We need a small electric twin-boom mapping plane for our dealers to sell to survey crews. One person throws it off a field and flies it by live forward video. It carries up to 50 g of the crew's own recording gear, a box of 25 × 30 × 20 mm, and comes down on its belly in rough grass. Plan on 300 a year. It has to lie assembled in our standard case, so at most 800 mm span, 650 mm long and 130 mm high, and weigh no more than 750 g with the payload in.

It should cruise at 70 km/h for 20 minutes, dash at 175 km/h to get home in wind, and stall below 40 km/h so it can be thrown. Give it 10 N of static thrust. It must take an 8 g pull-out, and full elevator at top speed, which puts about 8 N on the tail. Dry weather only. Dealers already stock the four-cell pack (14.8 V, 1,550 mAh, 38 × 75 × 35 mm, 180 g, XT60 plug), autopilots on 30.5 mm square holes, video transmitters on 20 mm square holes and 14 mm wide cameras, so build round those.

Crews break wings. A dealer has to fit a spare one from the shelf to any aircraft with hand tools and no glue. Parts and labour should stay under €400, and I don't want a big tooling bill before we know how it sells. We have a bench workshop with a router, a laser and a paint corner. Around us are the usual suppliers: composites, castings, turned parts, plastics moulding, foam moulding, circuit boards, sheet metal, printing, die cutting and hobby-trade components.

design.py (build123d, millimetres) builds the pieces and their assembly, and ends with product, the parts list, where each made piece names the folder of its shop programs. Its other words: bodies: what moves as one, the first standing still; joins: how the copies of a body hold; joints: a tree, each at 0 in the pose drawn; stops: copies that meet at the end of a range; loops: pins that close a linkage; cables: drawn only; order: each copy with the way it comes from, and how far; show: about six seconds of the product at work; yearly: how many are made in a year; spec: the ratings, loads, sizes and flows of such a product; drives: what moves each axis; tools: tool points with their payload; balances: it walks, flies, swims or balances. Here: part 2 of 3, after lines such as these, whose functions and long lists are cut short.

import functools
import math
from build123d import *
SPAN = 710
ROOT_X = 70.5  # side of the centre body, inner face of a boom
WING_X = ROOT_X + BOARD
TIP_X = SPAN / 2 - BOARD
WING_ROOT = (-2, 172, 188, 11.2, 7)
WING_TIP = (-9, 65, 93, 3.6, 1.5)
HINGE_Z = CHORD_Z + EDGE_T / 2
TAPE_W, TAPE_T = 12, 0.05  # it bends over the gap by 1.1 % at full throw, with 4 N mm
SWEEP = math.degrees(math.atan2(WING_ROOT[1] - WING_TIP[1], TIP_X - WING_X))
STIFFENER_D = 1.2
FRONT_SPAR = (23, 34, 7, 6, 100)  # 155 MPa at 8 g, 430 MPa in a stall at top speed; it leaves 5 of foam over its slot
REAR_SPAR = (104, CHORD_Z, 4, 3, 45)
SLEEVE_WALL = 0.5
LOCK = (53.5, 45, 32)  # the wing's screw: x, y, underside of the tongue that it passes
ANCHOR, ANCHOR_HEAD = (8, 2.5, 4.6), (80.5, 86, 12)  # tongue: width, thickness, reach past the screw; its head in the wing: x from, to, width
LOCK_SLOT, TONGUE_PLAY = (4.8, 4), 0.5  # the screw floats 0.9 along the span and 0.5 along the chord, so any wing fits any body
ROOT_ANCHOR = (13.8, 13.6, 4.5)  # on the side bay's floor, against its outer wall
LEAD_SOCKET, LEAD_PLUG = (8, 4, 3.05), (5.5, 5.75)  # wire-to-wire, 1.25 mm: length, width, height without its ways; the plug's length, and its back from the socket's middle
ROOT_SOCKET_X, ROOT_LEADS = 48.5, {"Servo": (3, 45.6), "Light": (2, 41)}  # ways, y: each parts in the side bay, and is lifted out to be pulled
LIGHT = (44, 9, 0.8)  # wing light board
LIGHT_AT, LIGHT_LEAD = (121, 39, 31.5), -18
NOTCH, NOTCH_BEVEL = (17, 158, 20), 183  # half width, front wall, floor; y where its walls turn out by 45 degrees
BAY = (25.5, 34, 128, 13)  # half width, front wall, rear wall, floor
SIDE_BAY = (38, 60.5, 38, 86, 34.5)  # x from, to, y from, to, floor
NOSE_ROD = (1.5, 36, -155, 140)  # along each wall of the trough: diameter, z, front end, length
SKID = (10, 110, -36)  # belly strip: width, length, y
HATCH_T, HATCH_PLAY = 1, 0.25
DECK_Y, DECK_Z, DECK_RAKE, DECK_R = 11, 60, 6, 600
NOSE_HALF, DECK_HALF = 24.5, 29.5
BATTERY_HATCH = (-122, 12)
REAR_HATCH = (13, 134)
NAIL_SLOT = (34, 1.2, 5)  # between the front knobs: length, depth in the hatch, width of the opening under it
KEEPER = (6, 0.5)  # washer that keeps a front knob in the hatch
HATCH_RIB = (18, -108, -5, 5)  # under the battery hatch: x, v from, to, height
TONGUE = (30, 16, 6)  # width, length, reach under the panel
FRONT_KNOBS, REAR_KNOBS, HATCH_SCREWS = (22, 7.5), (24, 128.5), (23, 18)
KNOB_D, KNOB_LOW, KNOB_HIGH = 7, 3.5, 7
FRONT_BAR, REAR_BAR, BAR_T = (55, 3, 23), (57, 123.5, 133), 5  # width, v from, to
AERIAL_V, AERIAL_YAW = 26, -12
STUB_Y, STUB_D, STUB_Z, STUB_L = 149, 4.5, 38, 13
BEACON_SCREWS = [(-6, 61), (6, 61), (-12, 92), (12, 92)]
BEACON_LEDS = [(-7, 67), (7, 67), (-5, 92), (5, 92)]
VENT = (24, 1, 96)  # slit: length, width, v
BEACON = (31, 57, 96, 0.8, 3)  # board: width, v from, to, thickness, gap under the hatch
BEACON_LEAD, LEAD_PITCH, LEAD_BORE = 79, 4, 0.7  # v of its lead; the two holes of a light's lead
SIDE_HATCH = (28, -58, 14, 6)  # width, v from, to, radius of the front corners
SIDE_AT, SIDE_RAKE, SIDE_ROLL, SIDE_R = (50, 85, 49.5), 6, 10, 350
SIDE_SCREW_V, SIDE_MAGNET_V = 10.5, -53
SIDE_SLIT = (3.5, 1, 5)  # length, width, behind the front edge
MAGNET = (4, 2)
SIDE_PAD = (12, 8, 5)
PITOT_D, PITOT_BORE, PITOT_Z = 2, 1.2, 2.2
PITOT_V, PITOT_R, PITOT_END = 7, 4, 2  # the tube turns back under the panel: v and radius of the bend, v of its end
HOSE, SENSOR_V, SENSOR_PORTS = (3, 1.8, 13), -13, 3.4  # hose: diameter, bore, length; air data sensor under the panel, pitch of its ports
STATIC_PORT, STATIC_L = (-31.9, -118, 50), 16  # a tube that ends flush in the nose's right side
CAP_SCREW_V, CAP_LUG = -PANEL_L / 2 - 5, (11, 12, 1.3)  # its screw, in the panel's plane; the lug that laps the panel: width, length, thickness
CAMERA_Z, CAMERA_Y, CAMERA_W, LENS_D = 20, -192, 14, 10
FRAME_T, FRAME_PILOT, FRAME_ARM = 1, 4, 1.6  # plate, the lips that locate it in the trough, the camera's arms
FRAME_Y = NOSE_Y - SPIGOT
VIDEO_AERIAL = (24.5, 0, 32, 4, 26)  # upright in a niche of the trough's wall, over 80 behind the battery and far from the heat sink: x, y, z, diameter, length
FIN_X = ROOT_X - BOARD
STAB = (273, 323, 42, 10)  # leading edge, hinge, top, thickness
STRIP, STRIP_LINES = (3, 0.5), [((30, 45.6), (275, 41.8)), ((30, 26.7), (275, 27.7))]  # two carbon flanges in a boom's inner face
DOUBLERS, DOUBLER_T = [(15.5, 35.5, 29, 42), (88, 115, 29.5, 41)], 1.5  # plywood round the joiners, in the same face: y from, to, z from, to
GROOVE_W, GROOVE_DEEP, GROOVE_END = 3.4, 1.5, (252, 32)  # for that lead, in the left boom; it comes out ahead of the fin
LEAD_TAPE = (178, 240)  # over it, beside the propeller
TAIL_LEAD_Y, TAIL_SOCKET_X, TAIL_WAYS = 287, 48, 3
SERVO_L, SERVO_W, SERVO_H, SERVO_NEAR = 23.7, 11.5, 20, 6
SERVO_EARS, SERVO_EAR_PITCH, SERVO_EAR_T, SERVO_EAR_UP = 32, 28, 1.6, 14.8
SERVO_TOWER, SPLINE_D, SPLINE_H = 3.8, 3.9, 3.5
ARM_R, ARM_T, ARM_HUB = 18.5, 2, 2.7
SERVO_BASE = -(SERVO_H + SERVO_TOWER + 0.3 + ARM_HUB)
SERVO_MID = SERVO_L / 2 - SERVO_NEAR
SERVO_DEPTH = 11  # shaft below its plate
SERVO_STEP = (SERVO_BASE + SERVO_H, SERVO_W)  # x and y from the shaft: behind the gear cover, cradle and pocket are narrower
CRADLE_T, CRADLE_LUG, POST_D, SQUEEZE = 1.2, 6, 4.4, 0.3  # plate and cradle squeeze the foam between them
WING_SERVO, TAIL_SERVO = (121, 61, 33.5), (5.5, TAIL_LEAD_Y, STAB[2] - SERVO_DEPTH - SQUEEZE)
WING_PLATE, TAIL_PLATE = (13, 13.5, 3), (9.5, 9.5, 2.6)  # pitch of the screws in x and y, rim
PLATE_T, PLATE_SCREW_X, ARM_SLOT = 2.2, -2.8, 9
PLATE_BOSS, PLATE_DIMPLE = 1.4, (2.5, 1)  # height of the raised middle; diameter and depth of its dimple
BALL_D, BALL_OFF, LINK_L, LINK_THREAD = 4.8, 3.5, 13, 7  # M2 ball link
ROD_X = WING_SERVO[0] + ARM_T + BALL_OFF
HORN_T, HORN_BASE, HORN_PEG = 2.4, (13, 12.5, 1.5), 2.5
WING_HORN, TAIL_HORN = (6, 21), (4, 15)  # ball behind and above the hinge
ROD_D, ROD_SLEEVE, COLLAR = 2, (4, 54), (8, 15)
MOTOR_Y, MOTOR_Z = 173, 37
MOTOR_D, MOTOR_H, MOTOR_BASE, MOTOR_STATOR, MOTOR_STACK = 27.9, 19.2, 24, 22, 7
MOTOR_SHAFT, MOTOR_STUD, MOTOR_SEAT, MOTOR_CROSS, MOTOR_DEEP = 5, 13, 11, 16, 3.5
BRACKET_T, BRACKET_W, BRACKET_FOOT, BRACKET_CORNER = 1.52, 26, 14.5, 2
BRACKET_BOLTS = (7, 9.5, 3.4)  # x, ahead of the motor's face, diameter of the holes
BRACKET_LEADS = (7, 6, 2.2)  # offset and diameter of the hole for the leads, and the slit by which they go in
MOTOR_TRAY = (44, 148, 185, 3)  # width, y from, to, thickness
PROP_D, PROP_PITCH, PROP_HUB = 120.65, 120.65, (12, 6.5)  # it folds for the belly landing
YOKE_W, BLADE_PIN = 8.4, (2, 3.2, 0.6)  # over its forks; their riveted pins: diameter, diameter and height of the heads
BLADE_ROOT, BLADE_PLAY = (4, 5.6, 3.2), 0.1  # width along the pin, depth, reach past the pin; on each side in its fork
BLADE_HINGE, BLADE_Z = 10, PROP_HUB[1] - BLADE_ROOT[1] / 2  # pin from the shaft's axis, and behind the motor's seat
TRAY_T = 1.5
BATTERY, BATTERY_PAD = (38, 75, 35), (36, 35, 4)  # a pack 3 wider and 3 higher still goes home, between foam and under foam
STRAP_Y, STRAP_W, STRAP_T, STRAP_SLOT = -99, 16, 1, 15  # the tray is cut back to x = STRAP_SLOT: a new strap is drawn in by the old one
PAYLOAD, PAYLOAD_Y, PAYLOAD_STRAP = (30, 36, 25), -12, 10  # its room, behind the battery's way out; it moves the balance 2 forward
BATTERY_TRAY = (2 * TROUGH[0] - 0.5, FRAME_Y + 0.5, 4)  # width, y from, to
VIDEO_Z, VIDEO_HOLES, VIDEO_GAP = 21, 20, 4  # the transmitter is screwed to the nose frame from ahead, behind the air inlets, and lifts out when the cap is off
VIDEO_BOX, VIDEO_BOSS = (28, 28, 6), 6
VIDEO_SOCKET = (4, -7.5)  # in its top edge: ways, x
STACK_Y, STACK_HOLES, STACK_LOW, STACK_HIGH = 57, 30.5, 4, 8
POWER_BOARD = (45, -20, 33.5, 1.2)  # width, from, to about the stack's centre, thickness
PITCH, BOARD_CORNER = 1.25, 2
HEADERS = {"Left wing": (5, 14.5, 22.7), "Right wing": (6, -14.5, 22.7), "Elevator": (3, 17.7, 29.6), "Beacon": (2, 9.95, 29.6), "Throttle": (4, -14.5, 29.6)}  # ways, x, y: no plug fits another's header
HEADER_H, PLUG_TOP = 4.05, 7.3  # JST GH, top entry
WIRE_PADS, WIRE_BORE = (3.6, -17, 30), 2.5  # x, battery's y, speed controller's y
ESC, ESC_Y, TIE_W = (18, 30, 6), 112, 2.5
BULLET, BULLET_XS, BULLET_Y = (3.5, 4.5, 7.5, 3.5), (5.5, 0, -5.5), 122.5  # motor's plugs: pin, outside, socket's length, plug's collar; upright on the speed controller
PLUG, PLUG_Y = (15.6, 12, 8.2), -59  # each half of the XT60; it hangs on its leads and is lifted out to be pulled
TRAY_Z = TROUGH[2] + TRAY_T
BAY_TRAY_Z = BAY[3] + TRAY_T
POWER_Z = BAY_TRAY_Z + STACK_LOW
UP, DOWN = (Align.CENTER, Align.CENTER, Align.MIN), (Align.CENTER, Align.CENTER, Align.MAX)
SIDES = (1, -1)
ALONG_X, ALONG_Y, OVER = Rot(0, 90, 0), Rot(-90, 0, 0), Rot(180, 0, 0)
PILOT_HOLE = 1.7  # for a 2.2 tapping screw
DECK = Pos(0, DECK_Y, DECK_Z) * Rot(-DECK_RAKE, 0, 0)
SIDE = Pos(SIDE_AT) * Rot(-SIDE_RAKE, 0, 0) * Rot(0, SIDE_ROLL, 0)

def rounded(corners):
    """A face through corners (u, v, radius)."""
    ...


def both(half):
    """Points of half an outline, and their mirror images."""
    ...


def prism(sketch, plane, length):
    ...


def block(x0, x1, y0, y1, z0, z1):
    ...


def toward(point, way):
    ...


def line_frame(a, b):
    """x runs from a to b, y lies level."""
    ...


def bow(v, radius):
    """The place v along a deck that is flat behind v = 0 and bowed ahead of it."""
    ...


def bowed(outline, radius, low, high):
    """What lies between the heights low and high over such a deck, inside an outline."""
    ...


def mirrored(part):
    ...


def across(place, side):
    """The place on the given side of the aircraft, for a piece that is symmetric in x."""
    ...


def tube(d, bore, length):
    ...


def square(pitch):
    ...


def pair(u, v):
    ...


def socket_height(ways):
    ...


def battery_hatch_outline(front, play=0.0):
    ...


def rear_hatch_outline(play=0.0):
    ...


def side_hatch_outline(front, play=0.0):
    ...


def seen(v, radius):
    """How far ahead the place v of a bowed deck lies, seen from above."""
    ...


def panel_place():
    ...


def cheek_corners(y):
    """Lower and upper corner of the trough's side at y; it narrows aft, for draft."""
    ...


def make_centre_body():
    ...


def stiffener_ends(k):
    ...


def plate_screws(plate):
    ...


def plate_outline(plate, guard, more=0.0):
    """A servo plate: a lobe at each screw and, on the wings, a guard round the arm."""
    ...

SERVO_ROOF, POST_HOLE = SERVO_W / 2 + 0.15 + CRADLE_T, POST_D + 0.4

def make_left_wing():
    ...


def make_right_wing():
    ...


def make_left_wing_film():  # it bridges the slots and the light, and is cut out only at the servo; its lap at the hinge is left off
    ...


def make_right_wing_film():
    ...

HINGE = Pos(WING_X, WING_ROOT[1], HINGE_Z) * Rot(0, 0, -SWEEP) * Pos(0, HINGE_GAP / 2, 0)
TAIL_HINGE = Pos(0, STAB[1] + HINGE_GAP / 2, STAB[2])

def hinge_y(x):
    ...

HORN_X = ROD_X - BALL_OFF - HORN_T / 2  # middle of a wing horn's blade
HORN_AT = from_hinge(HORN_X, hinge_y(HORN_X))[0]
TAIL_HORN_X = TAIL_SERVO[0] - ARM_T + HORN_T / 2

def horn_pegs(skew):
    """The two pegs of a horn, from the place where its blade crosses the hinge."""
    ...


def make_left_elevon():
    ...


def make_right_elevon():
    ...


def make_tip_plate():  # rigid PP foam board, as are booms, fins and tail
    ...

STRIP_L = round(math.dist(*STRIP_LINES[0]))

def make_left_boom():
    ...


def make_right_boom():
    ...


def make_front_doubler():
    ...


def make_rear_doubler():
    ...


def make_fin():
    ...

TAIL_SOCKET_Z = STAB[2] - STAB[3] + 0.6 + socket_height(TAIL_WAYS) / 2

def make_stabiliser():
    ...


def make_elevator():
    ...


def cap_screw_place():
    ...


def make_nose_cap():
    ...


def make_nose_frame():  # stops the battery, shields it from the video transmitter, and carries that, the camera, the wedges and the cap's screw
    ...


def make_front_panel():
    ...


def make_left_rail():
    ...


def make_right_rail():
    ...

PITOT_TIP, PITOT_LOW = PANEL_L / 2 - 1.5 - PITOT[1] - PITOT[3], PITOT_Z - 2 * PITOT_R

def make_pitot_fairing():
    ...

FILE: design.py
def make_pitot_tube():
    with BuildPart() as pitot:
        with BuildLine():
            Line((0, PITOT_TIP, PITOT_Z), (0, PITOT_V, PITOT_Z))
            ThreePointArc((0, PITOT_V, PITOT_Z), (0, PITOT_V + PITOT_R, PITOT_Z - PITOT_R), (0, PITOT_V, PITOT_LOW))
            Line((0, PITOT_V, PITOT_LOW), (0, PITOT_END, PITOT_LOW))
        with BuildSketch(Plane((0, PITOT_TIP, PITOT_Z), z_dir=(0, 1, 0))):
            Circle(PITOT_D / 2)
            Circle(PITOT_BORE / 2, mode=Mode.SUBTRACT)
        sweep()
    return pitot.part


def make_static_tube():
    return tube(PITOT_D, PITOT_BORE, STATIC_L)


def make_static_hose():  # from the sensor's second port to the static tube
    start, (x, y, z) = Plane(panel_place() * Pos(-SENSOR_PORTS, -HOSE[2] / 2, PITOT_LOW) * ALONG_Y), STATIC_PORT
    with BuildPart() as hose:
        with BuildLine():
            Line(start.origin, start.origin + start.z_dir * 6)
            Spline(start.origin + start.z_dir * 6, (x + STATIC_L + 0.5, y, z), tangents=[start.z_dir, (-1, 0, 0)])
            Line((x + STATIC_L + 0.5, y, z), (x + STATIC_L - 4.5, y, z))
        with BuildSketch(start):
            Circle(HOSE[0] / 2)
            Circle(HOSE[1] / 2, mode=Mode.SUBTRACT)
        sweep()
    return hose.part


# ======== Hatches

def battery_hatch_blank(front):
    with BuildSketch() as blank:
        add(battery_hatch_outline(front))
        with Locations((0, BATTERY_HATCH[1])):
            RectangleRounded(NAIL_SLOT[0], 2 * NAIL_SLOT[1], 1, mode=Mode.SUBTRACT)
        with Locations(*pair(*FRONT_KNOBS)):
            Circle(1.6, mode=Mode.SUBTRACT)
    return blank.sketch


def make_battery_hatch():
    return bowed(battery_hatch_blank(seen(BATTERY_HATCH[0], DECK_R)), DECK_R, -HATCH_T, 0)


def make_hatch_rib():  # keeps the hatch from bulging at speed
    _, v0, v1, high = HATCH_RIB
    at = lambda v, w: tuple((bow(v, DECK_R) * Pos(0, 0, -HATCH_T - w)).position)[1:]
    with BuildPart() as rib:
        with BuildSketch():
            with BuildLine():
                ThreePointArc(at(v0, 0), at((v0 + v1) / 2, 0), at(v1, 0))
                Polyline(at(v1, 0), at(v1, 2), at(v1 - 20, high), at(v0 + 20, high), at(v0, 2), at(v0, 0))
            make_face()
        extrude(amount=HATCH_T, dir=(0, 0, 1))
    return rib.part


def make_hatch_tongue():
    with BuildPart() as tongue:
        with BuildSketch():
            RectangleRounded(*TONGUE[:2], 3)
        extrude(amount=-HATCH_T)
    return tongue.part


def make_rear_hatch():
    with BuildPart() as hatch:
        with BuildSketch():
            add(rear_hatch_outline())
            for places, d in ((pair(*REAR_KNOBS), 3.2), (pair(*HATCH_SCREWS), 2.7), (BEACON_SCREWS, 2.2), (BEACON_LEDS, 2), ([(0, AERIAL_V)], 3.2)):
                with Locations(*places):
                    Circle(d / 2, mode=Mode.SUBTRACT)
            with Locations((0, VENT[2])):
                SlotOverall(*VENT[:2], mode=Mode.SUBTRACT)
        extrude(amount=-HATCH_T)
    return hatch.part


def side_hatch_blank(front):
    with BuildSketch() as blank:
        add(side_hatch_outline(front))
        with Locations((0, SIDE_SCREW_V)):
            Circle(1.35, mode=Mode.SUBTRACT)
        with Locations((0, front + SIDE_SLIT[2])):
            SlotOverall(*SIDE_SLIT[:2], rotation=90, mode=Mode.SUBTRACT)
    return blank.sketch


def make_side_hatch():
    return bowed(side_hatch_blank(seen(SIDE_HATCH[1], SIDE_R)), SIDE_R, -HATCH_T, 0)


def hatch_bar(size, seats):
    """A bar under the hatches, with a block for inserts at each end."""
    width, v0, v1 = size
    with BuildPart() as bar:
        with BuildSketch():
            with Locations((0, (v0 + v1) / 2)):
                RectangleRounded(width, v1 - v0, 1.5)
        extrude(amount=-BAR_T)
        add(block(-18, 18, v0 - 1, v1 + 1, -BAR_T, -1.2), mode=Mode.SUBTRACT)
        for place, d in seats:
            with Locations(*pair(*place)):
                Hole(d / 2)
    return bar.part


def make_front_bar():
    with BuildPart() as bar:
        add(hatch_bar(FRONT_BAR, [(FRONT_KNOBS, 4), (HATCH_SCREWS, 3.5)]))
        with Locations(*pair(*FRONT_KNOBS)):
            Hole(KEEPER[0] / 2 + 0.3, KEEPER[1])
        add(block(-FRONT_BAR[0], FRONT_BAR[0], FRONT_KNOBS[1] + 3.8, HATCH_SCREWS[1] - 3.5, -BAR_T, -2), mode=Mode.SUBTRACT)
        with BuildSketch():  # a nail gets under the battery hatch here
            with Locations((0, REAR_HATCH[0] - NAIL_SLOT[2] / 2)):
                RectangleRounded(NAIL_SLOT[0] - 4, NAIL_SLOT[2], 1)
        extrude(amount=-BAR_T, mode=Mode.SUBTRACT)
    return bar.part


def make_rear_bar():
    return hatch_bar(REAR_BAR, [(REAR_KNOBS, 4)])


def make_side_pad():
    with BuildPart() as pad:
        with BuildSketch():
            RectangleRounded(*SIDE_PAD[:2], 1.5)
            Circle(1.75, mode=Mode.SUBTRACT)
        extrude(amount=-SIDE_PAD[2])
    return pad.part


def make_belly_strip():
    with BuildPart() as strip:
        with BuildSketch():
            SlotOverall(SKID[1], SKID[0], rotation=90)
        extrude(amount=HATCH_T)
    return strip.part


def make_wing_anchor():  # its tongue passes the boom into the body, where the wing's screw goes through its slot and clamps it
    (wide, thick, reach), (x0, x1, head) = ANCHOR, ANCHOR_HEAD
    half = [(wide / 2, -reach, 2), (wide / 2, x0 - LOCK[0], 0), (head / 2, x0 - LOCK[0], 1.2), (head / 2, x1 - LOCK[0], 1.2)]
    with BuildPart() as anchor:
        with BuildSketch():
            add(rounded([(x, y, r) for y, x, r in both(half)[::-1]]))
            SlotOverall(*LOCK_SLOT, mode=Mode.SUBTRACT)
        extrude(amount=thick, dir=(0, 0, 1))
        with BuildSketch(Plane.XZ):  # lead-in
            with Locations((-reach, 0), (-reach, thick)):
                Rectangle(1, 1, rotation=45)
        extrude(amount=wide, both=True, mode=Mode.SUBTRACT)
    return anchor.part


def make_root_anchor():
    with BuildPart() as anchor:
        with BuildSketch():
            RectangleRounded(*ROOT_ANCHOR[:2], 3)
            Circle(2, mode=Mode.SUBTRACT)
        extrude(amount=ROOT_ANCHOR[2])
        with BuildSketch(Plane.XY.offset(ROOT_ANCHOR[2])):  # lightening
            with Locations(*pair(4.8, 0)):
                SlotOverall(9, 2, rotation=90)
        extrude(amount=-3, mode=Mode.SUBTRACT)
        with BuildSketch(Plane.XZ):  # lead-in for the tongue
            with Locations(*pair(ROOT_ANCHOR[0] / 2, 0)):
                Rectangle(1.4, 1.4, rotation=45)
        extrude(amount=ROOT_ANCHOR[1], both=True, mode=Mode.SUBTRACT)
    return anchor.part


# ======== Servos and linkages

EAR_X = SERVO_BASE + SERVO_EAR_UP
EAR_YS = [SERVO_MID + side * SERVO_EAR_PITCH / 2 for side in SIDES]


def make_servo_case():
    top = SERVO_BASE + SERVO_H
    with BuildPart() as case:
        with BuildSketch(Plane.YZ.offset(SERVO_BASE)):
            with Locations((SERVO_MID, 0)):
                RectangleRounded(SERVO_L, SERVO_W, 0.8)
        extrude(amount=SERVO_H)
        with BuildSketch(Plane.YZ.offset(EAR_X)):
            with Locations((SERVO_MID, 0)):
                RectangleRounded(SERVO_EARS, SERVO_W, 4)
            with Locations(*[(y, 0) for y in EAR_YS]):
                Circle(1.15, mode=Mode.SUBTRACT)
        extrude(amount=SERVO_EAR_T)
        with BuildSketch(Plane.YZ.offset(top)):  # cover of the last two gears
            Circle(SERVO_W / 2 - 0.2)
            with Locations((6, 0)):
                Circle(3.2)
            Circle(SPLINE_D / 2 + 0.05, mode=Mode.SUBTRACT)
        extrude(amount=SERVO_TOWER)
    return case.part


def spline():
    with BuildSketch() as face:
        Circle(SPLINE_D / 2)
        with PolarLocations(SPLINE_D / 2, 15, 90):
            Rectangle(0.5, 0.35, mode=Mode.SUBTRACT)
    return face.sketch


def make_servo_output():
    low = SERVO_BASE + SERVO_H
    with BuildPart() as output:
        add(prism(spline(), Plane.YZ.offset(low + SERVO_TOWER), SPLINE_H))
        with Locations(Pos(low + 0.1, 0, 0) * ALONG_X):
            Cylinder(SPLINE_D / 2, SERVO_TOWER - 0.1, align=UP)
        with Locations(Pos(low + SERVO_TOWER + SPLINE_H, 0, 0) * ALONG_X):
            Hole(1, 4)
    return output.part


def make_servo_arm():
    with BuildPart() as arm:
        with BuildSketch(Plane.YZ):
            Polygon((3, 0), (2.1, ARM_R), (-2.1, ARM_R), (-3, 0), align=None)
            Circle(3.5)
            with Locations((0, ARM_R)):
                Circle(2.3)
                Circle(1, mode=Mode.SUBTRACT)
            Circle(1.1, mode=Mode.SUBTRACT)
        extrude(amount=ARM_T)
        with Locations(ALONG_X):
            Cylinder(3.5, ARM_HUB, align=DOWN)
        add(prism(spline(), Plane.YZ.offset(-ARM_HUB), SPLINE_H - 0.3), mode=Mode.SUBTRACT)
    return arm.part


def cradle(plate):
    """Holds a servo by its ears under the foam's skin; four posts pass the foam and take the plate's screws."""
    under = SERVO_ROOF - CRADLE_T
    with BuildPart() as part:
        with BuildSketch(Plane.XY.offset(under)):
            with Locations(((SERVO_BASE - 0.4) / 2, SERVO_MID)):
                RectangleRounded(-SERVO_BASE - 0.4, SERVO_EARS + 0.4, 1.5)
            with Locations((PLATE_SCREW_X - plate[0] / 2, 0)):
                RectangleRounded(plate[0] + 2, plate[1] - POST_D - 1.5, 1.5, mode=Mode.SUBTRACT)
            with Locations((SERVO_BASE + SERVO_H / 2, SERVO_MID + SERVO_L / 2 - 4)):
                RectangleRounded(SERVO_H - 6, 7, 2, mode=Mode.SUBTRACT)
            with Locations(SERVO_STEP):
                Rectangle(SERVO_H, SERVO_L, align=Align.MIN, mode=Mode.SUBTRACT)
        extrude(amount=CRADLE_T)
        with BuildSketch(Plane.XY.offset(under)):
            with Locations(*plate_screws(plate)):
                Circle(POST_D / 2)
        extrude(amount=SERVO_DEPTH - under)
        for side in SIDES:
            add(block(EAR_X - CRADLE_LUG, EAR_X, SERVO_MID + side * (SERVO_L / 2 + 0.1), SERVO_MID + side * (SERVO_EARS / 2 + 0.2), -3, under))
        with Locations(*[Pos(EAR_X, y, 0) * ALONG_X for y in EAR_YS]):
            Hole(PILOT_HOLE / 2, CRADLE_LUG)
        with Locations(*[(x, y, SERVO_DEPTH) for x, y in plate_screws(plate)]):
            Hole(PILOT_HOLE / 2, SERVO_DEPTH - under)
    return part.part


def make_left_cradle():
    return cradle(WING_PLATE)


def make_right_cradle():
    return mirrored(cradle(WING_PLATE))


def make_tail_cradle():
    return mirrored(cradle(TAIL_PLATE))


def servo_plate(plate, guard):
    px = plate[0]
    with BuildPart() as part:
        with BuildSketch():
            add(plate_outline(plate, guard))
            with Locations(*plate_screws(plate)):
                Circle(1.2, mode=Mode.SUBTRACT)
            with Locations((ARM_T / 2, 0)):
                RectangleRounded(ARM_T + 0.8, 2 * ARM_SLOT, 0.6, mode=Mode.SUBTRACT)
        extrude(amount=PLATE_T)
        with Locations((PLATE_SCREW_X - px / 2, 0, PLATE_T)):  # raised middle
            Cone(0.42 * px, 0.28 * px, PLATE_BOSS, align=UP)
        with Locations((PLATE_SCREW_X - px / 2, 0, PLATE_T + PLATE_BOSS)):
            Hole(PLATE_DIMPLE[0] / 2, PLATE_DIMPLE[1])
    return part.part


def make_wing_servo_plate():
    return servo_plate(WING_PLATE, True)


def make_tail_servo_plate():
    return servo_plate(TAIL_PLATE, False)


def horn(ball, skew):
    """In the hinge's frame; the blade lies fore and aft."""
    (behind, high), (wide, long, thick) = ball, HORN_BASE
    pegs = horn_pegs(skew)
    with BuildPart() as part:
        with BuildSketch():
            with Locations(((pegs[0][0] + pegs[1][0]) / 2, 1.5 + long / 2)):
                RectangleRounded(wide, long, 2.5)
        extrude(amount=thick)
        with BuildSketch(Plane.YZ.rotated((0, 0, skew))):
            Polygon((2.6, 1), (long + 1, 1), (behind + 2.5, high), (behind - 2.5, high), align=None)
            with Locations((behind, high)):
                Circle(2.8)
                Circle(1.05, mode=Mode.SUBTRACT)
        extrude(amount=HORN_T / 2, both=True)
        with Locations(*pegs):
            Cylinder(HORN_PEG / 2, 2.4, align=DOWN)
    return part.part


def make_left_horn():
    return horn(WING_HORN, SWEEP)


def make_right_horn():
    return mirrored(make_left_horn())


def make_tail_horn():
    return horn(TAIL_HORN, 0)


BALL_L = BALL_OFF + 1.9


def make_link_ball():
    with BuildPart() as ball:
        with Locations((0, 0, BALL_OFF)):
            Sphere(BALL_D / 2)
        Cone(2, 1.4, BALL_OFF - 1.8, align=UP)
        split(bisect_by=Plane.XY.offset(BALL_L), keep=Keep.BOTTOM)
        Hole(1.03)
    return ball.part


def make_link_eye():
    with BuildPart() as eye:
        with Locations(ALONG_Y):
            Cylinder(3.3, 2.4)
        with Locations(Pos(2.5, 0, 0) * ALONG_X):
            Cone(1.15, 1.8, 2.5, align=UP)
        with Locations(Pos(5, 0, 0) * ALONG_X):
            Cylinder(1.8, LINK_L - 5, align=UP)
        with Locations(ALONG_Y):
            Sphere(BALL_D / 2 + 0.02, mode=Mode.SUBTRACT)
        with Locations(Pos(LINK_L, 0, 0) * ALONG_X):
            Hole(ROD_D / 2, LINK_THREAD)
    return eye.part


# Left elevon, right elevon, elevator: the way the servo's shaft points, the shaft, the ball on the arm, the ball on the horn.
OUT = (1, -1, -1)
SHAFTS = [Vector(WING_SERVO), Vector(-WING_SERVO[0], *WING_SERVO[1:]), Vector(TAIL_SERVO)]
ARM_BALLS = [s + Vector(o * (ARM_T + BALL_OFF), 0, ARM_R) for s, o in zip(SHAFTS, OUT)]
HORN_BALLS = [*[Vector(side * ROD_X, hinge_y(HORN_X) + WING_HORN[0], HINGE_Z + WING_HORN[1]) for side in SIDES],
              Vector(ARM_BALLS[2].X, TAIL_HINGE.position.Y + TAIL_HORN[0], STAB[2] + TAIL_HORN[1])]
ROD_START = LINK_L - LINK_THREAD + 1
ROD_LENGTHS = [round((b - a).length - 2 * ROD_START) for a, b in zip(ARM_BALLS, HORN_BALLS)]


def make_wing_pushrod():  # M2 at both ends
    return tube(ROD_D, 0, ROD_LENGTHS[0])


def make_tail_pushrod():
    return tube(ROD_D, 0, ROD_LENGTHS[2])


def make_rod_collar():
    (d, length), bore = COLLAR, ROD_D / 2 + 0.1
    with BuildPart() as collar:
        with BuildSketch(Plane.XZ):
            add(rounded([(bore, 0, 0), (ROD_SLEEVE[0] / 2 + 0.4, 0, 0), (d / 2, 0.45 * length, 8), (d / 2, length, 2), (bore, length, 0)]))
        revolve(axis=Axis.Z)
    return collar.part


def hinge_tape(x0, x1, horn_x, skew):
    """Along a hinge, and cut away where the horn is glued down."""
    with BuildPart() as strip:
        add(block(x0, x1, -TAPE_W / 2, TAPE_W / 2, 0, TAPE_T))
        with Locations((horn_x + sum(u for u, _ in horn_pegs(skew)) / 2, 1.2 + TAPE_W / 2)):
            Box(HORN_BASE[0] + 1, TAPE_W, 1, mode=Mode.SUBTRACT)
    return strip.part


def make_left_hinge_tape():
    return hinge_tape(5, round(math.hypot(TIP_X - WING_X, WING_ROOT[1] - WING_TIP[1])) - 5, HORN_AT, SWEEP)


def make_right_hinge_tape():
    return mirrored(make_left_hinge_tape())


def make_tail_hinge_tape():
    return hinge_tape(3 - FIN_X, FIN_X - 3, TAIL_HORN_X, 0)


# ======== Motor and propeller

def motor_holes():
    return [(MOTOR_CROSS / 2 * u, MOTOR_CROSS / 2 * v) for u, v in ((1, 0), (-1, 0), (0, 1), (0, -1))]

def bracket_face():
    """The upright's holes about the motor's axis: place, diameter."""
    return [((0, 0), 7), *[(p, 3.2) for p in motor_holes()], ((BRACKET_LEADS[0], -BRACKET_LEADS[0]), BRACKET_LEADS[1])]


def make_motor_bracket():
    t, high = BRACKET_T, MOTOR_Z - NOTCH[2]
    with BuildPart() as bracket:
        with BuildSketch(Plane.YZ):
            add(rounded([(-BRACKET_FOOT, 0, 0), (0, 0, 2 * t), (0, high, 0), (-t, high, 0), (-t, t, t), (-BRACKET_FOOT, t, 0)]))
        extrude(amount=BRACKET_W / 2, both=True)
        fillet(bracket.edges().filter_by(Axis.Z).group_by(Axis.Y)[0], BRACKET_CORNER)
        with Locations(Pos(0, 0, high) * ALONG_Y):
            Cylinder(BRACKET_W / 2, t, align=DOWN)
        for (u, v), d in bracket_face():
            with Locations(Pos(u, 0, high + v) * ALONG_Y):
                Hole(d / 2, 2 * t)
        with Locations((BRACKET_LEADS[0] + BRACKET_W / 4, 0, high - BRACKET_LEADS[0])):
            Box(BRACKET_W / 2, 4 * t, BRACKET_LEADS[2], mode=Mode.SUBTRACT)
        with Locations(*[(x, -y, t) for x, y in pair(*BRACKET_BOLTS[:2])]):
            Hole(BRACKET_BOLTS[2] / 2, t)
    return bracket.part


def make_lead_bush():
    with BuildPart() as bush:
        Cylinder(BRACKET_LEADS[1] / 2 - 0.1, BRACKET_T, align=UP)
        Cylinder(BRACKET_LEADS[1] / 2 + 0.6, 0.8, align=DOWN)
        Hole(BRACKET_LEADS[1] / 2 - 0.6)
        Box(BRACKET_LEADS[1], 0.4, 10, align=(Align.MAX, Align.CENTER, Align.CENTER), mode=Mode.SUBTRACT)  # split, to go round the leads
    return bush.part


def make_motor_tray():
    width, y0, y1, thick = MOTOR_TRAY
    with BuildPart() as tray:
        with BuildSketch():
            with Locations((0, (y0 + y1) / 2)):
                RectangleRounded(width, y1 - y0, 3)
            with Locations((0, y0)):
                RectangleRounded(2 * NOTCH[0] - 6, 2 * (NOTCH[1] - y0 - 1), 3, mode=Mode.SUBTRACT)
            with Locations(*pair(BRACKET_BOLTS[0], MOTOR_Y - BRACKET_BOLTS[1])):
                Circle(1.6, mode=Mode.SUBTRACT)
        extrude(amount=thick)
    return tray.part


def make_motor_base():
    with BuildPart() as base:
        with BuildSketch():
            Circle(MOTOR_BASE / 2)
            with PolarLocations(MOTOR_BASE / 2, 4, 45):
                Circle(MOTOR_BASE * 0.19, mode=Mode.SUBTRACT)  # open between the four arms
            with Locations(*motor_holes()):
                Circle(1.5, mode=Mode.SUBTRACT)
        extrude(amount=MOTOR_DEEP)
        Cylinder(MOTOR_STATOR * 0.2, MOTOR_H - 3, align=UP)  # tube with the two ball bearings
        Hole(MOTOR_STATOR * 0.1 + 0.05)
    return base.part


def make_motor_windings():
    with BuildPart() as stator:
        with Locations((0, 0, (MOTOR_DEEP + MOTOR_H - 2.6) / 2 + 0.2)):
            Cylinder(MOTOR_STATOR / 2, MOTOR_STACK)
            Cylinder(MOTOR_STATOR / 2 - 1, MOTOR_H - 3.8 - MOTOR_DEEP)
            Cylinder(MOTOR_STATOR * 0.2, MOTOR_H, mode=Mode.SUBTRACT)
            with PolarLocations(MOTOR_STATOR * 0.42, 12):
                Box(MOTOR_STATOR * 0.3, MOTOR_STATOR * 0.04, MOTOR_H, mode=Mode.SUBTRACT)  # between 12 coils
    return stator.part


def make_motor_bell():
    with BuildPart() as bell:
        with BuildSketch(Plane.XY.offset(MOTOR_DEEP + 0.5)):
            Circle(MOTOR_D / 2)
            Circle(MOTOR_STATOR / 2 + 0.25, mode=Mode.SUBTRACT)  # steel ring with its magnets
        extrude(amount=MOTOR_H - MOTOR_DEEP - 1.5)
        with BuildSketch(Plane.XY.offset(MOTOR_H - 2.5)):
            Circle(MOTOR_D / 2)
            with PolarLocations((MOTOR_SEAT + MOTOR_STATOR) / 4 + 0.3, 6, 30):
                RectangleRounded(4.8, 4.8, 1, mode=Mode.SUBTRACT)  # air windows
        extrude(amount=1.5)
        chamfer(bell.edges().group_by(Axis.Z)[-1].sort_by(SortBy.LENGTH)[-1], 1.2)
        with Locations((0, 0, MOTOR_H)):
            Cylinder(MOTOR_SEAT / 2, 2.5, align=DOWN)
            Cylinder(MOTOR_STATOR * 0.1, MOTOR_H - 0.5, align=DOWN)
            Cylinder(MOTOR_SHAFT / 2, MOTOR_STUD, align=UP)
        chamfer(bell.edges().group_by(Axis.Z)[-1], 0.5)
    return bell.part


def make_propeller_blade():
    """About its pin. Its leading edge and its curved face lie toward the motor, so it pushes; turning so, it tightens its nut."""
    stations = [(20, 11.5, 1.8), (32, 13, 1.4), (44, 11.5, 1.1), (54, 8, 0.8), (PROP_D / 2 - 0.1, 3, 0.5)]  # radius, chord, thickness
    wide, half, shank = BLADE_ROOT[0], BLADE_ROOT[1] / 2, BLADE_ROOT[2]
    with BuildPart() as blade:
        for r, chord, thick in stations:
            angle = min(math.degrees(math.atan2(PROP_PITCH, 2 * math.pi * r)), 42)
            with BuildSketch(Plane(Plane.YZ.location * Pos(0, 0, r - BLADE_HINGE) * Rot(0, 0, -angle))):
                with BuildLine():
                    Bezier((-chord / 2, 0), (-chord / 6, -thick), (chord / 2, -thick), (chord / 2, 0))
                    Bezier((chord / 2, 0), (chord / 2, thick / 3), (-chord / 6, thick / 3), (-chord / 2, 0))
                make_face()
        loft()
        with BuildSketch(Plane.XZ):  # root: its square heel stops it open, its back stops it folded
            add(rounded([(-half, -half, 0), (shank, -half, 0), (shank, half, 0), (-half, half, half)]))
            Circle(BLADE_PIN[0] / 2 + 0.025, mode=Mode.SUBTRACT)
        extrude(amount=wide / 2, both=True)
        loft(blade.faces().filter_by(Plane.YZ).sort_by(Axis.X)[1:3])  # neck, from the root to the first section
    return blade.part


def make_propeller():  # hub and yoke; the blades fly out as it spins, and the airstream folds them aft once it is braked
    half, high = BLADE_ROOT[1] / 2, PROP_HUB[1]
    with BuildPart() as yoke:
        with BuildSketch(Plane.XZ):
            add(rounded(both([(BLADE_HINGE + half, 0, half), (BLADE_HINGE + half, high, half)])))
            with Locations(*pair(BLADE_HINGE, BLADE_Z)):
                Circle(BLADE_PIN[0] / 2, mode=Mode.SUBTRACT)
        extrude(amount=YOKE_W / 2, both=True)
        with Locations(*pair(BLADE_HINGE, 0)):  # forks
            Box(BLADE_ROOT[1] + 2 * BLADE_PLAY, BLADE_ROOT[0] + 2 * BLADE_PLAY, high, align=UP, mode=Mode.SUBTRACT)
        Cylinder(PROP_HUB[0] / 2, high, align=UP)
        Hole(MOTOR_SHAFT / 2 + 0.02)
    return yoke.part


def make_blade_pin():
    d, head, high = BLADE_PIN
    with BuildPart() as pin:
        Cylinder(head / 2, YOKE_W + 2 * high)
        fillet(pin.edges().filter_by(GeomType.CIRCLE), high * 0.8)
        Cylinder(head, YOKE_W, mode=Mode.SUBTRACT)
        Cylinder(d / 2, YOKE_W)
    return pin.part


# ======== Trays and boards

def make_battery_tray():
    width, y0, y1 = BATTERY_TRAY
    with BuildPart() as tray:
        with BuildSketch():
            with Locations((0, (y0 + y1) / 2)):
                RectangleRounded(width, y1 - y0, 2.5)
            for y, wide in ((STRAP_Y, STRAP_W), (PAYLOAD_Y, PAYLOAD_STRAP)):  # the straps pass here
                with Locations(*pair(width / 2, y)):
                    RectangleRounded(width - 2 * STRAP_SLOT, wide + 2, 1, mode=Mode.SUBTRACT)
            with Locations(*[(0, STRAP_Y - 24 - 26 * k) for k in (0, 1)]):
                RectangleRounded(30, 22, 4, mode=Mode.SUBTRACT)
            with Locations((0, STRAP_Y), (0, PAYLOAD_Y)):
                RectangleRounded(16, 20, 4, mode=Mode.SUBTRACT)
            with Locations((0, PLUG_Y - 20), (0, PLUG_Y + 21)):
                RectangleRounded(32, 14, 4, mode=Mode.SUBTRACT)
            with Locations(*pair(11.5, PLUG_Y + 0.5)):  # beside the plug
                RectangleRounded(9, 20, 3, mode=Mode.SUBTRACT)
        extrude(amount=TRAY_T)
    return tray.part


def make_electronics_tray():
    half, y0, y1, _ = BAY
    with BuildPart() as tray:
        with BuildSketch():
            with Locations((0, (y0 + y1) / 2)):
                RectangleRounded(2 * half - 0.5, y1 - y0 - 1, 2.5)
            with Locations(*[(x, STACK_Y + y) for x, y in square(STACK_HOLES)]):
                Circle(1.6, mode=Mode.SUBTRACT)
            with Locations(*pair(ESC[0] / 2 + 0.7, ESC_Y)):
                Rectangle(2, TIE_W + 1, mode=Mode.SUBTRACT)
            with Locations((0, STACK_Y + 8)):
                RectangleRounded(20, 52, 5, mode=Mode.SUBTRACT)
            with Locations((0, STACK_Y), (0, STACK_Y + 28)):
                RectangleRounded(40, 16, 4, mode=Mode.SUBTRACT)
            with Locations((0, ESC_Y), *pair(17.5, ESC_Y)):  # under and beside the speed controller
                RectangleRounded(8, 24, 3, mode=Mode.SUBTRACT)
        extrude(amount=TRAY_T)
    return tray.part


def lead_holes(x, y):
    return [(x - side * LEAD_PITCH / 2, y) for side in SIDES]


def circuit_board(width, v0, v1, thick, holes):
    with BuildPart() as board:
        with BuildSketch():
            with Locations((0, (v0 + v1) / 2)):
                RectangleRounded(width, v1 - v0, BOARD_CORNER)
            for places, d in holes:
                with Locations(*places):
                    Circle(d / 2, mode=Mode.SUBTRACT)
        extrude(amount=thick)
    return board.part


def make_power_board():
    return circuit_board(*POWER_BOARD, [(square(STACK_HOLES), 3.2), ([p for y in WIRE_PADS[1:] for p in pair(WIRE_PADS[0], y)], WIRE_BORE)])


def make_beacon_board():
    return circuit_board(*BEACON[:4], [(BEACON_SCREWS, 2.2), (lead_holes(0, BEACON_LEAD), LEAD_BORE)])


def make_wing_light():
    return circuit_board(LIGHT[0], -LIGHT[1] / 2, LIGHT[1] / 2, LIGHT[2], [(lead_holes(LIGHT_LEAD, 0), LEAD_BORE)])


# ======== Bought units, drawn by their outsides

def unit(size, r, chips=(), holes=(), d=0.0):
    """A board or case on z = 0, with blocks (x, y, length, width, height) on top."""
    with BuildPart() as part:
        with BuildSketch():
            RectangleRounded(*size[:2], r)
            for place in holes:
                with Locations(place):
                    Circle(d / 2, mode=Mode.SUBTRACT)
        extrude(amount=size[2])
        for x, y, *box in chips:
            with Locations((x, y, size[2])):
                Box(*box, align=UP)
    return part.part


def make_autopilot():  # processor, gyro, barometer, memory, sockets; holes on the 30.5 mm square
    chips = [(0, 1, 10, 10, 1.4), (0, -9, 3, 3, 0.9), (-8, 9, 2.5, 2.5, 1), (8, 9, 4, 5, 1), (0, 15, 9, 7, 3.2),
             (-5.5, -16, 8, 4, 3), (5.5, -16, 8, 4, 3), (16, 0, 4, 8, 3), (-16, 0, 4, 8, 3)]
    return unit((37, 37, 1.6), 3, chips, square(STACK_HOLES), 4)


def make_damper():
    with BuildPart() as damper:
        add(tube(6, 3, 4.6))
        add(Pos(0, 0, 1.5) * tube(7, 4, 1.6), mode=Mode.SUBTRACT)
    return damper.part


def make_speed_controller():  # in its sleeve, with its capacitor
    with BuildPart() as esc:
        add(unit(ESC, 1.5))
        fillet(esc.edges().group_by(Axis.Z)[-1], 1)
        with Locations(Pos(ESC[0] / 2 + 5.5, -ESC[1] / 2 - 2, 4) * ALONG_Y):
            Cylinder(4, 13, align=UP)
        with Locations(*[Pos(ESC[0] / 2 - 1, -ESC[1] / 2 + y, 3) * ALONG_X for y in (3, 7)]):
            Cylinder(0.5, 4, align=UP)
    return esc.part


VIDEO_PLUG = Pos(VIDEO_SOCKET[1], VIDEO_BOX[1] / 2 - HEADER_H, VIDEO_BOX[2] / 2) * ALONG_Y


def make_video_transmitter():  # holes on the 20 mm square, JST GH socket
    with BuildPart() as transmitter:
        add(unit(VIDEO_BOX, 3, [(x, 0, 1, 24, 2) for x in range(-6, 7, 2)], square(VIDEO_HOLES), 2.2))
        add(VIDEO_PLUG * header_room(VIDEO_SOCKET[0]), mode=Mode.SUBTRACT)
    return transmitter.part


def make_airspeed_sensor():  # one port takes the pitot's hose, the other the static hose, from which its barometer reads too
    with BuildPart() as sensor:
        add(unit((14, 14, 1.6), 1, [(1.5, 0, 8, 10, 5), (-5, 0, 3, 7, 3)]))
        with Locations(*[Pos(x, 5, -HATCH_T - PITOT_LOW) * ALONG_Y for x in (0, SENSOR_PORTS)]):
            Cylinder(PITOT_D / 2, 6, align=UP)
    return sensor.part


def make_camera():
    with BuildPart() as camera:
        Box(CAMERA_W, 12, CAMERA_W)
        fillet(camera.edges().filter_by(Axis.Y), 1.5)
        with Locations(Pos(0, -6, 0) * ALONG_Y):
            Cylinder(4, 5, align=DOWN)
        with Locations(Pos(0, -10, 0) * ALONG_Y):
            Cylinder(LENS_D / 2, 4.5, align=DOWN)
        for side in SIDES:
            with Locations(Pos(side * CAMERA_W / 2, 0, 0) * Rot(0, side * 90, 0)):
                Hole(1, 3)
    return camera.part


def make_t_aerial():
    with BuildPart() as aerial:
        with Locations((0, 0, -4)):
            Cylinder(1.5, 16, align=UP)
        Cone(3, 1.8, 3, align=UP)
        with BuildSketch(Plane.XZ):
            with Locations((0, 12)):
                add(rounded([(-16.5, 0, 0), (16.5, 0, 0), (16.5, 0.6, 0), (7.5, 0.6, 0), (3.5, 2.8, 5), (-3.5, 2.8, 5), (-7.5, 0.6, 0), (-16.5, 0.6, 0)]))
        revolve(axis=Axis((0, 0, 12), (1, 0, 0)))
    return aerial.part


def whip(d, length):
    with BuildPart() as aerial:
        Cylinder(d / 2, length, align=UP)
        fillet(aerial.edges().group_by(Axis.Z)[-1], d / 3)
    return aerial.part


def make_battery():
    with BuildPart() as pack:
        Box(*BATTERY, align=UP)
        fillet(pack.edges(), 2)
    return pack.part


def band(width, low, high, wide, thick, waist=None):
    """A closed strap about the y axis, with a buckle on top; below z = 0 it draws in to its waist."""
    side = [(width / 2, high, 0.3), *([(width / 2, 0, 0), (waist, 0, 0)] if waist else []), (waist or width / 2, low, 0.3)]
    with BuildPart() as strap:
        with BuildSketch(Plane.XZ):
            add(offset(rounded(both(side)[::-1]), thick, mode=Mode.PRIVATE))
            add(rounded(both(side)[::-1]), mode=Mode.SUBTRACT)
        extrude(amount=wide / 2, both=True)
        with Locations((0, 0, high + thick / 2)):
            Box(4.5, wide + 2, 3, align=UP)
    return strap.part


def xt60(male):
    """One half of the XT60 plug; its two cut corners key it. They meet at y = 0."""
    w, length, h = PLUG
    key = lambda less: rounded([(w / 2 - less, less, 0.3), (w / 2 - less, h - less, 0.3), (-w / 2 + 2.6, h - less, 0), (-w / 2 + less, h - 2.6, 0), (-w / 2 + less, 2.6, 0), (-w / 2 + 2.6, less, 0)])
    with BuildPart() as plug:
        add(prism(key(0), Plane.XZ, -length if male else length))
        add(prism(key(1.02 if male else 1), Plane.XZ, -7.5 if male else -7), mode=Mode.SUBTRACT if male else Mode.ADD)
    return plug.part


def lead_connector(ways, plug):
    """The two halves that part a servo or a light from its lead; the plug comes from -x."""
    length, wide, _ = LEAD_SOCKET
    with BuildPart() as half:
        if not plug:
            Box(length, wide, socket_height(ways))
        with Locations((LEAD_PLUG[0] / 2 - LEAD_PLUG[1], 0, 0)):
            Box(LEAD_PLUG[0], 3.2 if plug else 3.16, 0.5 + ways * PITCH, mode=Mode.ADD if plug else Mode.SUBTRACT)
    return half.part


def plug_section(ways, less=0.0):
    """A JST GH plug, with the latch that keys it on one side."""
    with BuildSketch() as face:
        Rectangle((ways + 1) * PITCH - 2 * less, 2.4 - 2 * less)
        with Locations((0, 1.2)):
            Rectangle(ways * PITCH - 0.5 - 2 * less, 1.2 - 2 * less)
    return face.sketch


def header_room(ways):
    return prism(plug_section(ways, 0.02), Plane.XY.offset(1.6), HEADER_H)


def header(ways):  # JST GH, top entry
    with BuildPart() as part:
        Box((ways - 1) * PITCH + 4.5, 4.25, HEADER_H, align=UP)
        add(header_room(ways), mode=Mode.SUBTRACT)
    return part.part


def lead_plug(ways):
    return prism(plug_section(ways), Plane.XY.offset(1.6), PLUG_TOP - 1.6)


def bullet(plug):
    """A half of a motor lead's connector; the socket stands on z = 0."""
    pin, outside, length, collar = BULLET
    with BuildPart() as half:
        with Locations((0, 0, length)):
            if plug:
                Cylinder(outside / 2, collar, align=UP)
                Cylinder(pin / 2, length - 2.5, align=DOWN)
                chamfer(half.edges().group_by(Axis.Z)[0], 0.5)
            else:
                Cylinder(outside / 2, length, align=DOWN)
                Hole(pin / 2 - 0.02, length - 2)
    return half.part


HEADS = {"cap": {2: (3.8, 2, 1.5)}, "button": {2.5: (4.7, 1.4, 1.5), 3: (5.7, 1.65, 2)}, "pan": {2: (4, 1.6, 0), 2.2: (4.2, 1.8, 0), 3: (5.6, 2.4, 0)}, "truss": {3: (6.9, 1.9, 0)}}  # diameter, height, key


@functools.cache
def screw(kind, d, length):
    head, high, key = HEADS[kind][d]
    with BuildPart() as part:
        Cylinder(head / 2, high, align=UP)
        fillet(part.edges().group_by(Axis.Z)[-1], high * {"cap": 0.1, "button": 0.85, "pan": 0.55, "truss": 0.85}[kind])
        Cylinder(d / 2, length, align=DOWN)
        chamfer(part.edges().group_by(Axis.Z)[0], 0.12 * d)
        with BuildSketch(Plane.XY.offset(high)):
            if key:
                RegularPolygon(key / 2, 6, major_radius=False)
            else:
                Rectangle(0.55 * head, 0.13 * head)
                Rectangle(0.13 * head, 0.55 * head)
        extrude(amount=-0.6 * high, mode=Mode.SUBTRACT)
    return part.part


@functools.cache
def nut(d, flats, high, collar=0.0):
    with BuildPart() as part:
        with BuildSketch():
            RegularPolygon(flats / 2, 6, major_radius=False)
        extrude(amount=high)
        if collar:
            Cylinder(0.47 * flats, high + collar, align=UP)
        Hole(d / 2)
    return part.part


def knob(high):
    with BuildPart() as part:
        Cylinder(KNOB_D / 2, high, align=UP)
        fillet(part.edges().group_by(Axis.Z)[-1], 0.8)
        with PolarLocations(KNOB_D / 2 + 0.1, 16):
            Cylinder(0.3, high, align=UP, mode=Mode.SUBTRACT)
        Cylinder(1.5, 6, align=DOWN)
    return part.part


# ======== Places

def on_deck(places, w=0.0):
    return [DECK * Pos(u, v, w) for u, v in places]


def on_sides(place):
    return [across(place, side) for side in SIDES]


ARMS = [Pos(s) * Rot(0, 0, 90 - 90 * o) for s, o in zip(SHAFTS, OUT)]
CASES = [Pos(s) * Rot(0, 90 - 90 * o, 0) for s, o in zip(SHAFTS, OUT)]
RODS = [line_frame(a, b) for a, b in zip(ARM_BALLS, HORN_BALLS)]
BALLS = [toward(p - Vector(o * BALL_OFF, 0, 0), (o, 0, 0)) for points in (ARM_BALLS, HORN_BALLS) for p, o in zip(points, OUT)]
MOTOR = Pos(0, MOTOR_Y, MOTOR_Z) * ALONG_Y
BLADES = [MOTOR * Rot(0, 0, 90 - 90 * side) * Pos(BLADE_HINGE, 0, MOTOR_H + BLADE_Z) for side in SIDES]
BOLTS = pair(BRACKET_BOLTS[0], MOTOR_Y - BRACKET_BOLTS[1])
MOTOR_TRAY_Z = NOTCH[2] - MOTOR_TRAY[3]
STACK = [(x, STACK_Y + y) for x, y in square(STACK_HOLES)]
VIDEO = Pos(0, FRAME_Y - FRAME_T - VIDEO_GAP, VIDEO_Z) * Rot(90, 0, 0)
LOCKS = on_sides(Pos(LOCK))
ROOT_SOCKETS = {name: Vector(ROOT_SOCKET_X, y, SIDE_BAY[4] + ROOT_ANCHOR[2] + socket_height(ways) / 2) for name, (ways, y) in ROOT_LEADS.items()}
POWER_TOP = POWER_Z + POWER_BOARD[3]
BEACON_W = -HATCH_T - BEACON[4] - BEACON[3]
PANEL = panel_place()
SENSOR = PANEL * Pos(0, SENSOR_V, -HATCH_T) * Rot(0, 180, 0)
CAP_SCREW = cap_screw_place()
ESC_TOP = BAY_TRAY_Z + ESC[2]
BULLETS = [(x, BULLET_Y, ESC_TOP) for x in BULLET_XS]
XT60 = Pos(0, PLUG_Y, TRAY_Z) * Rot(0, 0, 180)
MODULE_X = (SIDE_BAY[0] + SIDE_BAY[1]) / 2
LIGHTS = [Pos(side * LIGHT_AT[0], *LIGHT_AT[1:]) * Rot(0, 0, 90 - 90 * side) * OVER for side in SIDES]


def stiffener_length(k):
    a, b = stiffener_ends(k)
    return round((b - a).length)


def stiffeners(k):
    a, b = stiffener_ends(k)
    rod = tube(STIFFENER_D, 0, stiffener_length(k))
    return [place * rod for place in on_sides(toward(a, b - a))]


def joiner(spar):
    y, z, d, bore, reach = spar
    half = WING_X + reach
    return Pos(-half, y, z) * ALONG_X * tube(d, bore, 2 * half)


def sleeves(spar):
    y, z, d, _, reach = spar
    sleeve = tube(d + 2 * SLEEVE_WALL, d + 0.1, reach)
    return [place * sleeve for place in on_sides(Pos(WING_X, y, z) * ALONG_X)]


def root_connectors(name, plug):
    (x, y, z), half = ROOT_SOCKETS[name], lead_connector(ROOT_LEADS[name][0], plug)
    return [Pos(side * x, y, z) * Rot(0, 0, 90 + 90 * side) * half for side in SIDES]


def nose_rods():
    d, z, front, length = NOSE_ROD
    ends = []
    for y in (front, front + length):
        (x0, z0), (x1, z1) = cheek_corners(y)
        lean = (x1 - x0) / (z1 - z0)
        ends.append(Vector(x0 + lean * (z - z0) - d / 2 * math.hypot(1, lean), y, z))
    return [place * tube(d, 0, length) for place in on_sides(toward(ends[0], ends[1] - ends[0]))]


def on_header(name, maker):
    ways, x, y = HEADERS[name]
    return Pos(x, STACK_Y + y, POWER_TOP) * maker(ways)


def boom_strips():
    (wide, thick), places = STRIP, [line_frame((ROOT_X + STRIP[1] / 2, *a), (ROOT_X + STRIP[1] / 2, *b)) for a, b in STRIP_LINES]
    return [Pos((side - 1) * (ROOT_X + thick / 2), 0, 0) * place * block(0, STRIP_L, -thick / 2, thick / 2, -wide / 2, wide / 2) for side in SIDES for place in places]


def upright(*xs):
    """Places for a flat piece that stands fore and aft."""
    return [Plane.YZ.offset(x).location for x in xs]


def copies(part, places):
    return [(place if isinstance(place, Location) else Pos(place)) * part for place in places]


def insert(d):
    return tube(d + 1, d, -4)


if __name__ == "__main__":
    assembly = Compound(children=[
        make_centre_body(),  # Centre body-1
        make_left_wing(),  # Left wing-1
        make_right_wing(),  # Right wing-1
        make_left_wing_film(),  # Left wing film-1
        make_right_wing_film(),  # Right wing film-1
        HINGE * make_left_elevon(),  # Left elevon-1
        across(HINGE, -1) * make_right_elevon(),  # Right elevon-1
        *copies(make_tip_plate(), [(TIP_X, 0, 0), (-SPAN / 2, 0, 0)]),  # Tip plate
        *stiffeners(0),  # Front stiffener
        *stiffeners(1),  # Rear stiffener
        *stiffeners(2),  # Lower stiffener
        joiner(FRONT_SPAR),  # Front joiner-1
        joiner(REAR_SPAR),  # Rear joiner-1
        *sleeves(FRONT_SPAR),  # Front sleeve
        *sleeves(REAR_SPAR),  # Rear sleeve
        *copies(make_wing_anchor(), [Pos(side * LOCK[0], *LOCK[1:]) * Rot(0, 0, 90 - 90 * side) for side in SIDES]),  # Wing anchor
        *copies(make_root_anchor(), [place * Pos(0, 0, ANCHOR[1]) for place in LOCKS]),  # Root anchor
        *copies(screw("truss", 3, 6), [place * OVER for place in LOCKS]),  # Wing screw
        *root_connectors("Servo", True),  # Servo plug
        *root_connectors("Servo", False),  # Servo socket
        *root_connectors("Light", True),  # Light plug
        *root_connectors("Light", False),  # Light socket
        *copies(make_wing_light(), LIGHTS),  # Wing light
        HINGE * make_left_hinge_tape(),  # Left hinge tape-1
        across(HINGE, -1) * make_right_hinge_tape(),  # Right hinge tape-1
        Pos(ROOT_X, 0, 0) * make_left_boom(),  # Left boom-1
        Pos(-ROOT_X, 0, 0) * make_right_boom(),  # Right boom-1
        *boom_strips(),  # Boom strip
        *copies(make_front_doubler(), upright(ROOT_X, -ROOT_X - DOUBLER_T)),  # Front doubler
        *copies(make_rear_doubler(), upright(ROOT_X, -ROOT_X - DOUBLER_T)),  # Rear doubler
        block(ROOT_X - TAPE_T, ROOT_X, *LEAD_TAPE, GROOVE_END[1] - 4, GROOVE_END[1] - 4 + TAPE_W),  # Lead tape-1
        Pos(TAIL_SOCKET_X, TAIL_LEAD_Y, TAIL_SOCKET_Z) * lead_connector(TAIL_WAYS, False),  # Tail socket-1
        Pos(TAIL_SOCKET_X, TAIL_LEAD_Y, TAIL_SOCKET_Z) * lead_connector(TAIL_WAYS, True),  # Tail plug-1
        *copies(make_fin(), [(FIN_X, 0, 0), (-ROOT_X, 0, 0)]),  # Fin
        make_stabiliser(),  # Stabiliser-1
        TAIL_HINGE * make_elevator(),  # Elevator-1
        TAIL_HINGE * make_tail_hinge_tape(),  # Tail hinge tape-1
        *copies(make_servo_case(), CASES),  # Servo case
        *copies(make_servo_output(), ARMS),  # Servo output
        *copies(make_servo_arm(), ARMS),  # Servo arm
        *copies(screw("pan", 2, 4), [place * Pos(ARM_T, 0, 0) * ALONG_X for place in ARMS]),  # Arm screw
        Pos(SHAFTS[0]) * make_left_cradle(),  # Left cradle-1
        Pos(SHAFTS[1]) * make_right_cradle(),  # Right cradle-1
        Pos(SHAFTS[2]) * make_tail_cradle(),  # Tail cradle-1
        *copies(screw("pan", 2.2, 6.5), [place * Pos(EAR_X + SERVO_EAR_T, y, 0) * ALONG_X for place in CASES for y in EAR_YS]),  # Ear screw
        *copies(make_wing_servo_plate(), [place * Pos(0, 0, SERVO_DEPTH) for place in ARMS[:2]]),  # Wing servo plate
        ARMS[2] * Pos(0, 0, SERVO_DEPTH) * make_tail_servo_plate(),  # Tail servo plate-1
        *copies(screw("pan", 2.2, 6.5), [place * Pos(x, y, SERVO_DEPTH + PLATE_T) for place, plate in zip(ARMS, (WING_PLATE, WING_PLATE, TAIL_PLATE)) for x, y in plate_screws(plate)]),  # Plate screw
        HINGE * Pos(HORN_AT, 0, 0) * make_left_horn(),  # Left horn-1
        across(HINGE * Pos(HORN_AT, 0, 0), -1) * make_right_horn(),  # Right horn-1
        TAIL_HINGE * Pos(TAIL_HORN_X, 0, 0) * make_tail_horn(),  # Tail horn-1
        *copies(make_link_ball(), BALLS),  # Link ball
        *copies(make_link_eye(), [*RODS, *[line_frame(b, a) for a, b in zip(ARM_BALLS, HORN_BALLS)]]),  # Link eye
        *copies(screw("cap", 2, 8), [place * Pos(0, 0, BALL_L) for place in BALLS[:3]]),  # Ball screw
        *copies(screw("cap", 2, 10), [place * Pos(0, 0, BALL_L) for place in BALLS[3:]]),  # Horn screw
        *copies(nut(2, 4, 1.6), [place * Pos(0, 0, -HORN_T) * OVER for place in BALLS[3:]]),  # Horn nut
        *copies(make_wing_pushrod(), [place * Pos(ROD_START, 0, 0) * ALONG_X for place in RODS[:2]]),  # Wing pushrod
        RODS[2] * Pos(ROD_START, 0, 0) * ALONG_X * make_tail_pushrod(),  # Tail pushrod-1
        *copies(nut(2, 4, 1.6), [line_frame(*ends) * Pos(LINK_L, 0, 0) * ALONG_X for ends in ((ARM_BALLS[2], HORN_BALLS[2]), (HORN_BALLS[2], ARM_BALLS[2]))]),  # Rod nut
        *copies(tube(ROD_SLEEVE[0], ROD_D + 0.1, ROD_SLEEVE[1]), [place * Pos(LINK_L, 0, 0) * ALONG_X for place in RODS[:2]]),  # Rod sleeve
        *copies(make_rod_collar(), [place * Pos(LINK_L + ROD_SLEEVE[1], 0, 0) * ALONG_X for place in RODS[:2]]),  # Rod collar
        Pos(0, 0, MOTOR_TRAY_Z) * make_motor_tray(),  # Motor tray-1
        Pos(0, MOTOR_Y, NOTCH[2]) * make_motor_bracket(),  # Motor bracket-1
        *copies(screw("button", 3, 10), [(x, y, NOTCH[2] + BRACKET_T) for x, y in BOLTS]),  # Bracket bolt
        *copies(nut(3, 5.5, 2.4, 1.6), [Pos(x, y, MOTOR_TRAY_Z - 0.5) * OVER for x, y in BOLTS]),  # Bracket nut
        Pos(BRACKET_LEADS[0], MOTOR_Y - BRACKET_T, MOTOR_Z - BRACKET_LEADS[0]) * ALONG_Y * make_lead_bush(),  # Lead bush-1
        MOTOR * make_motor_base(),  # Motor base-1
        MOTOR * make_motor_windings(),  # Motor windings-1
        MOTOR * make_motor_bell(),  # Motor bell-1
        *copies(screw("button", 3, 5), [MOTOR * Pos(u, v, -BRACKET_T) * OVER for u, v in motor_holes()]),  # Motor screw
        MOTOR * Pos(0, 0, MOTOR_H) * make_propeller(),  # Propeller-1
        *copies(make_propeller_blade(), BLADES),  # Propeller blade
        *copies(make_blade_pin(), [place * ALONG_Y for place in BLADES]),  # Blade pin
        MOTOR * Pos(0, 0, MOTOR_H + PROP_HUB[1]) * nut(5, 8, 4.7, 1.5),  # Propeller nut-1
        make_nose_cap(),  # Nose cap-1
        make_nose_frame(),  # Nose frame-1
        CAP_SCREW * Pos(0, 0, CAP_LUG[2]) * screw("button", 2.5, 6),  # Cap screw-1
        Pos(0, CAMERA_Y, CAMERA_Z) * make_camera(),  # Camera-1
        *copies(screw("pan", 2, 4), on_sides(Pos(CAMERA_W / 2 + 0.05 + FRAME_ARM, CAMERA_Y, CAMERA_Z) * ALONG_X)),  # Camera screw
        Pos(VIDEO_AERIAL[:3]) * whip(*VIDEO_AERIAL[3:]),  # Video aerial-1
        PANEL * make_front_panel(),  # Front panel-1

        PANEL * Pos(NOSE_HALF, 0, 0) * make_left_rail(),  # Left rail-1
        PANEL * Pos(-NOSE_HALF, 0, 0) * make_right_rail(),  # Right rail-1
        PANEL * make_pitot_fairing(),  # Pitot fairing-1
        PANEL * make_pitot_tube(),  # Pitot tube-1
        PANEL * Pos(0, -HOSE[2] / 2, PITOT_LOW) * ALONG_Y * tube(*HOSE),  # Pitot hose-1
        Pos(STATIC_PORT) * ALONG_X * make_static_tube(),  # Static tube-1
        make_static_hose(),  # Static hose-1
        SENSOR * make_airspeed_sensor(),  # Airspeed sensor-1
        DECK * make_battery_hatch(),  # Battery hatch-1
        DECK * bow(BATTERY_HATCH[0] + 5, DECK_R) * Pos(0, TONGUE[1] / 2 - TONGUE[2] - 5, -HATCH_T) * make_hatch_tongue(),  # Hatch tongue-1
        *copies(make_hatch_rib(), [DECK * place for place in upright(HATCH_RIB[0], -HATCH_RIB[0] - HATCH_T)]),  # Hatch rib
        DECK * make_rear_hatch(),  # Rear hatch-1
        *copies(make_side_hatch(), on_sides(SIDE)),  # Side hatch
        DECK * Pos(0, 0, -HATCH_T) * make_front_bar(),  # Front bar-1
        DECK * Pos(0, 0, -HATCH_T) * make_rear_bar(),  # Rear bar-1
        *copies(make_side_pad(), on_sides(SIDE * Pos(0, SIDE_SCREW_V, -HATCH_T))),  # Side pad
        *copies(insert(3), [*on_deck(pair(*FRONT_KNOBS), -HATCH_T - KEEPER[1]), *on_deck(pair(*REAR_KNOBS), -HATCH_T), *[place * Pos(0, 0, ANCHOR[1]) * OVER for place in LOCKS]]),  # Large insert
        *copies(insert(2.5), [*on_deck(pair(*HATCH_SCREWS), -HATCH_T), *on_sides(SIDE * Pos(0, SIDE_SCREW_V, -HATCH_T)), CAP_SCREW * Pos(0, 0, -HATCH_T)]),  # Small insert
        *copies(tube(7, 3.2, 0.5), [*on_deck(pair(*FRONT_KNOBS)), *[(x, y, MOTOR_TRAY_Z - 0.5) for x, y in BOLTS]]),  # Washer
        *copies(knob(KNOB_LOW), on_deck(pair(*FRONT_KNOBS), 0.5)),  # Front knob
        *copies(tube(KEEPER[0], 3, KEEPER[1]), on_deck(pair(*FRONT_KNOBS), -HATCH_T - KEEPER[1])),  # Knob keeper
        *copies(knob(KNOB_HIGH), on_deck(pair(*REAR_KNOBS))),  # Rear knob
        *copies(screw("button", 2.5, 5), [*on_deck(pair(*HATCH_SCREWS)), *on_sides(SIDE * Pos(0, SIDE_SCREW_V, 0))]),  # Hatch screw
        *copies(tube(MAGNET[0], 0, MAGNET[1]), [p for k in (1, 2) for p in on_sides(SIDE * bow(SIDE_MAGNET_V, SIDE_R) * Pos(0, 0, -HATCH_T - k * MAGNET[1]))]),  # Magnet
        DECK * Pos(0, AERIAL_V, 0) * Rot(0, 0, AERIAL_YAW) * make_t_aerial(),  # Control aerial-1
        Pos(0, STUB_Y, STUB_Z) * whip(STUB_D, STUB_L),  # Stub aerial-1
        DECK * Pos(0, 0, BEACON_W) * make_beacon_board(),  # Beacon board-1
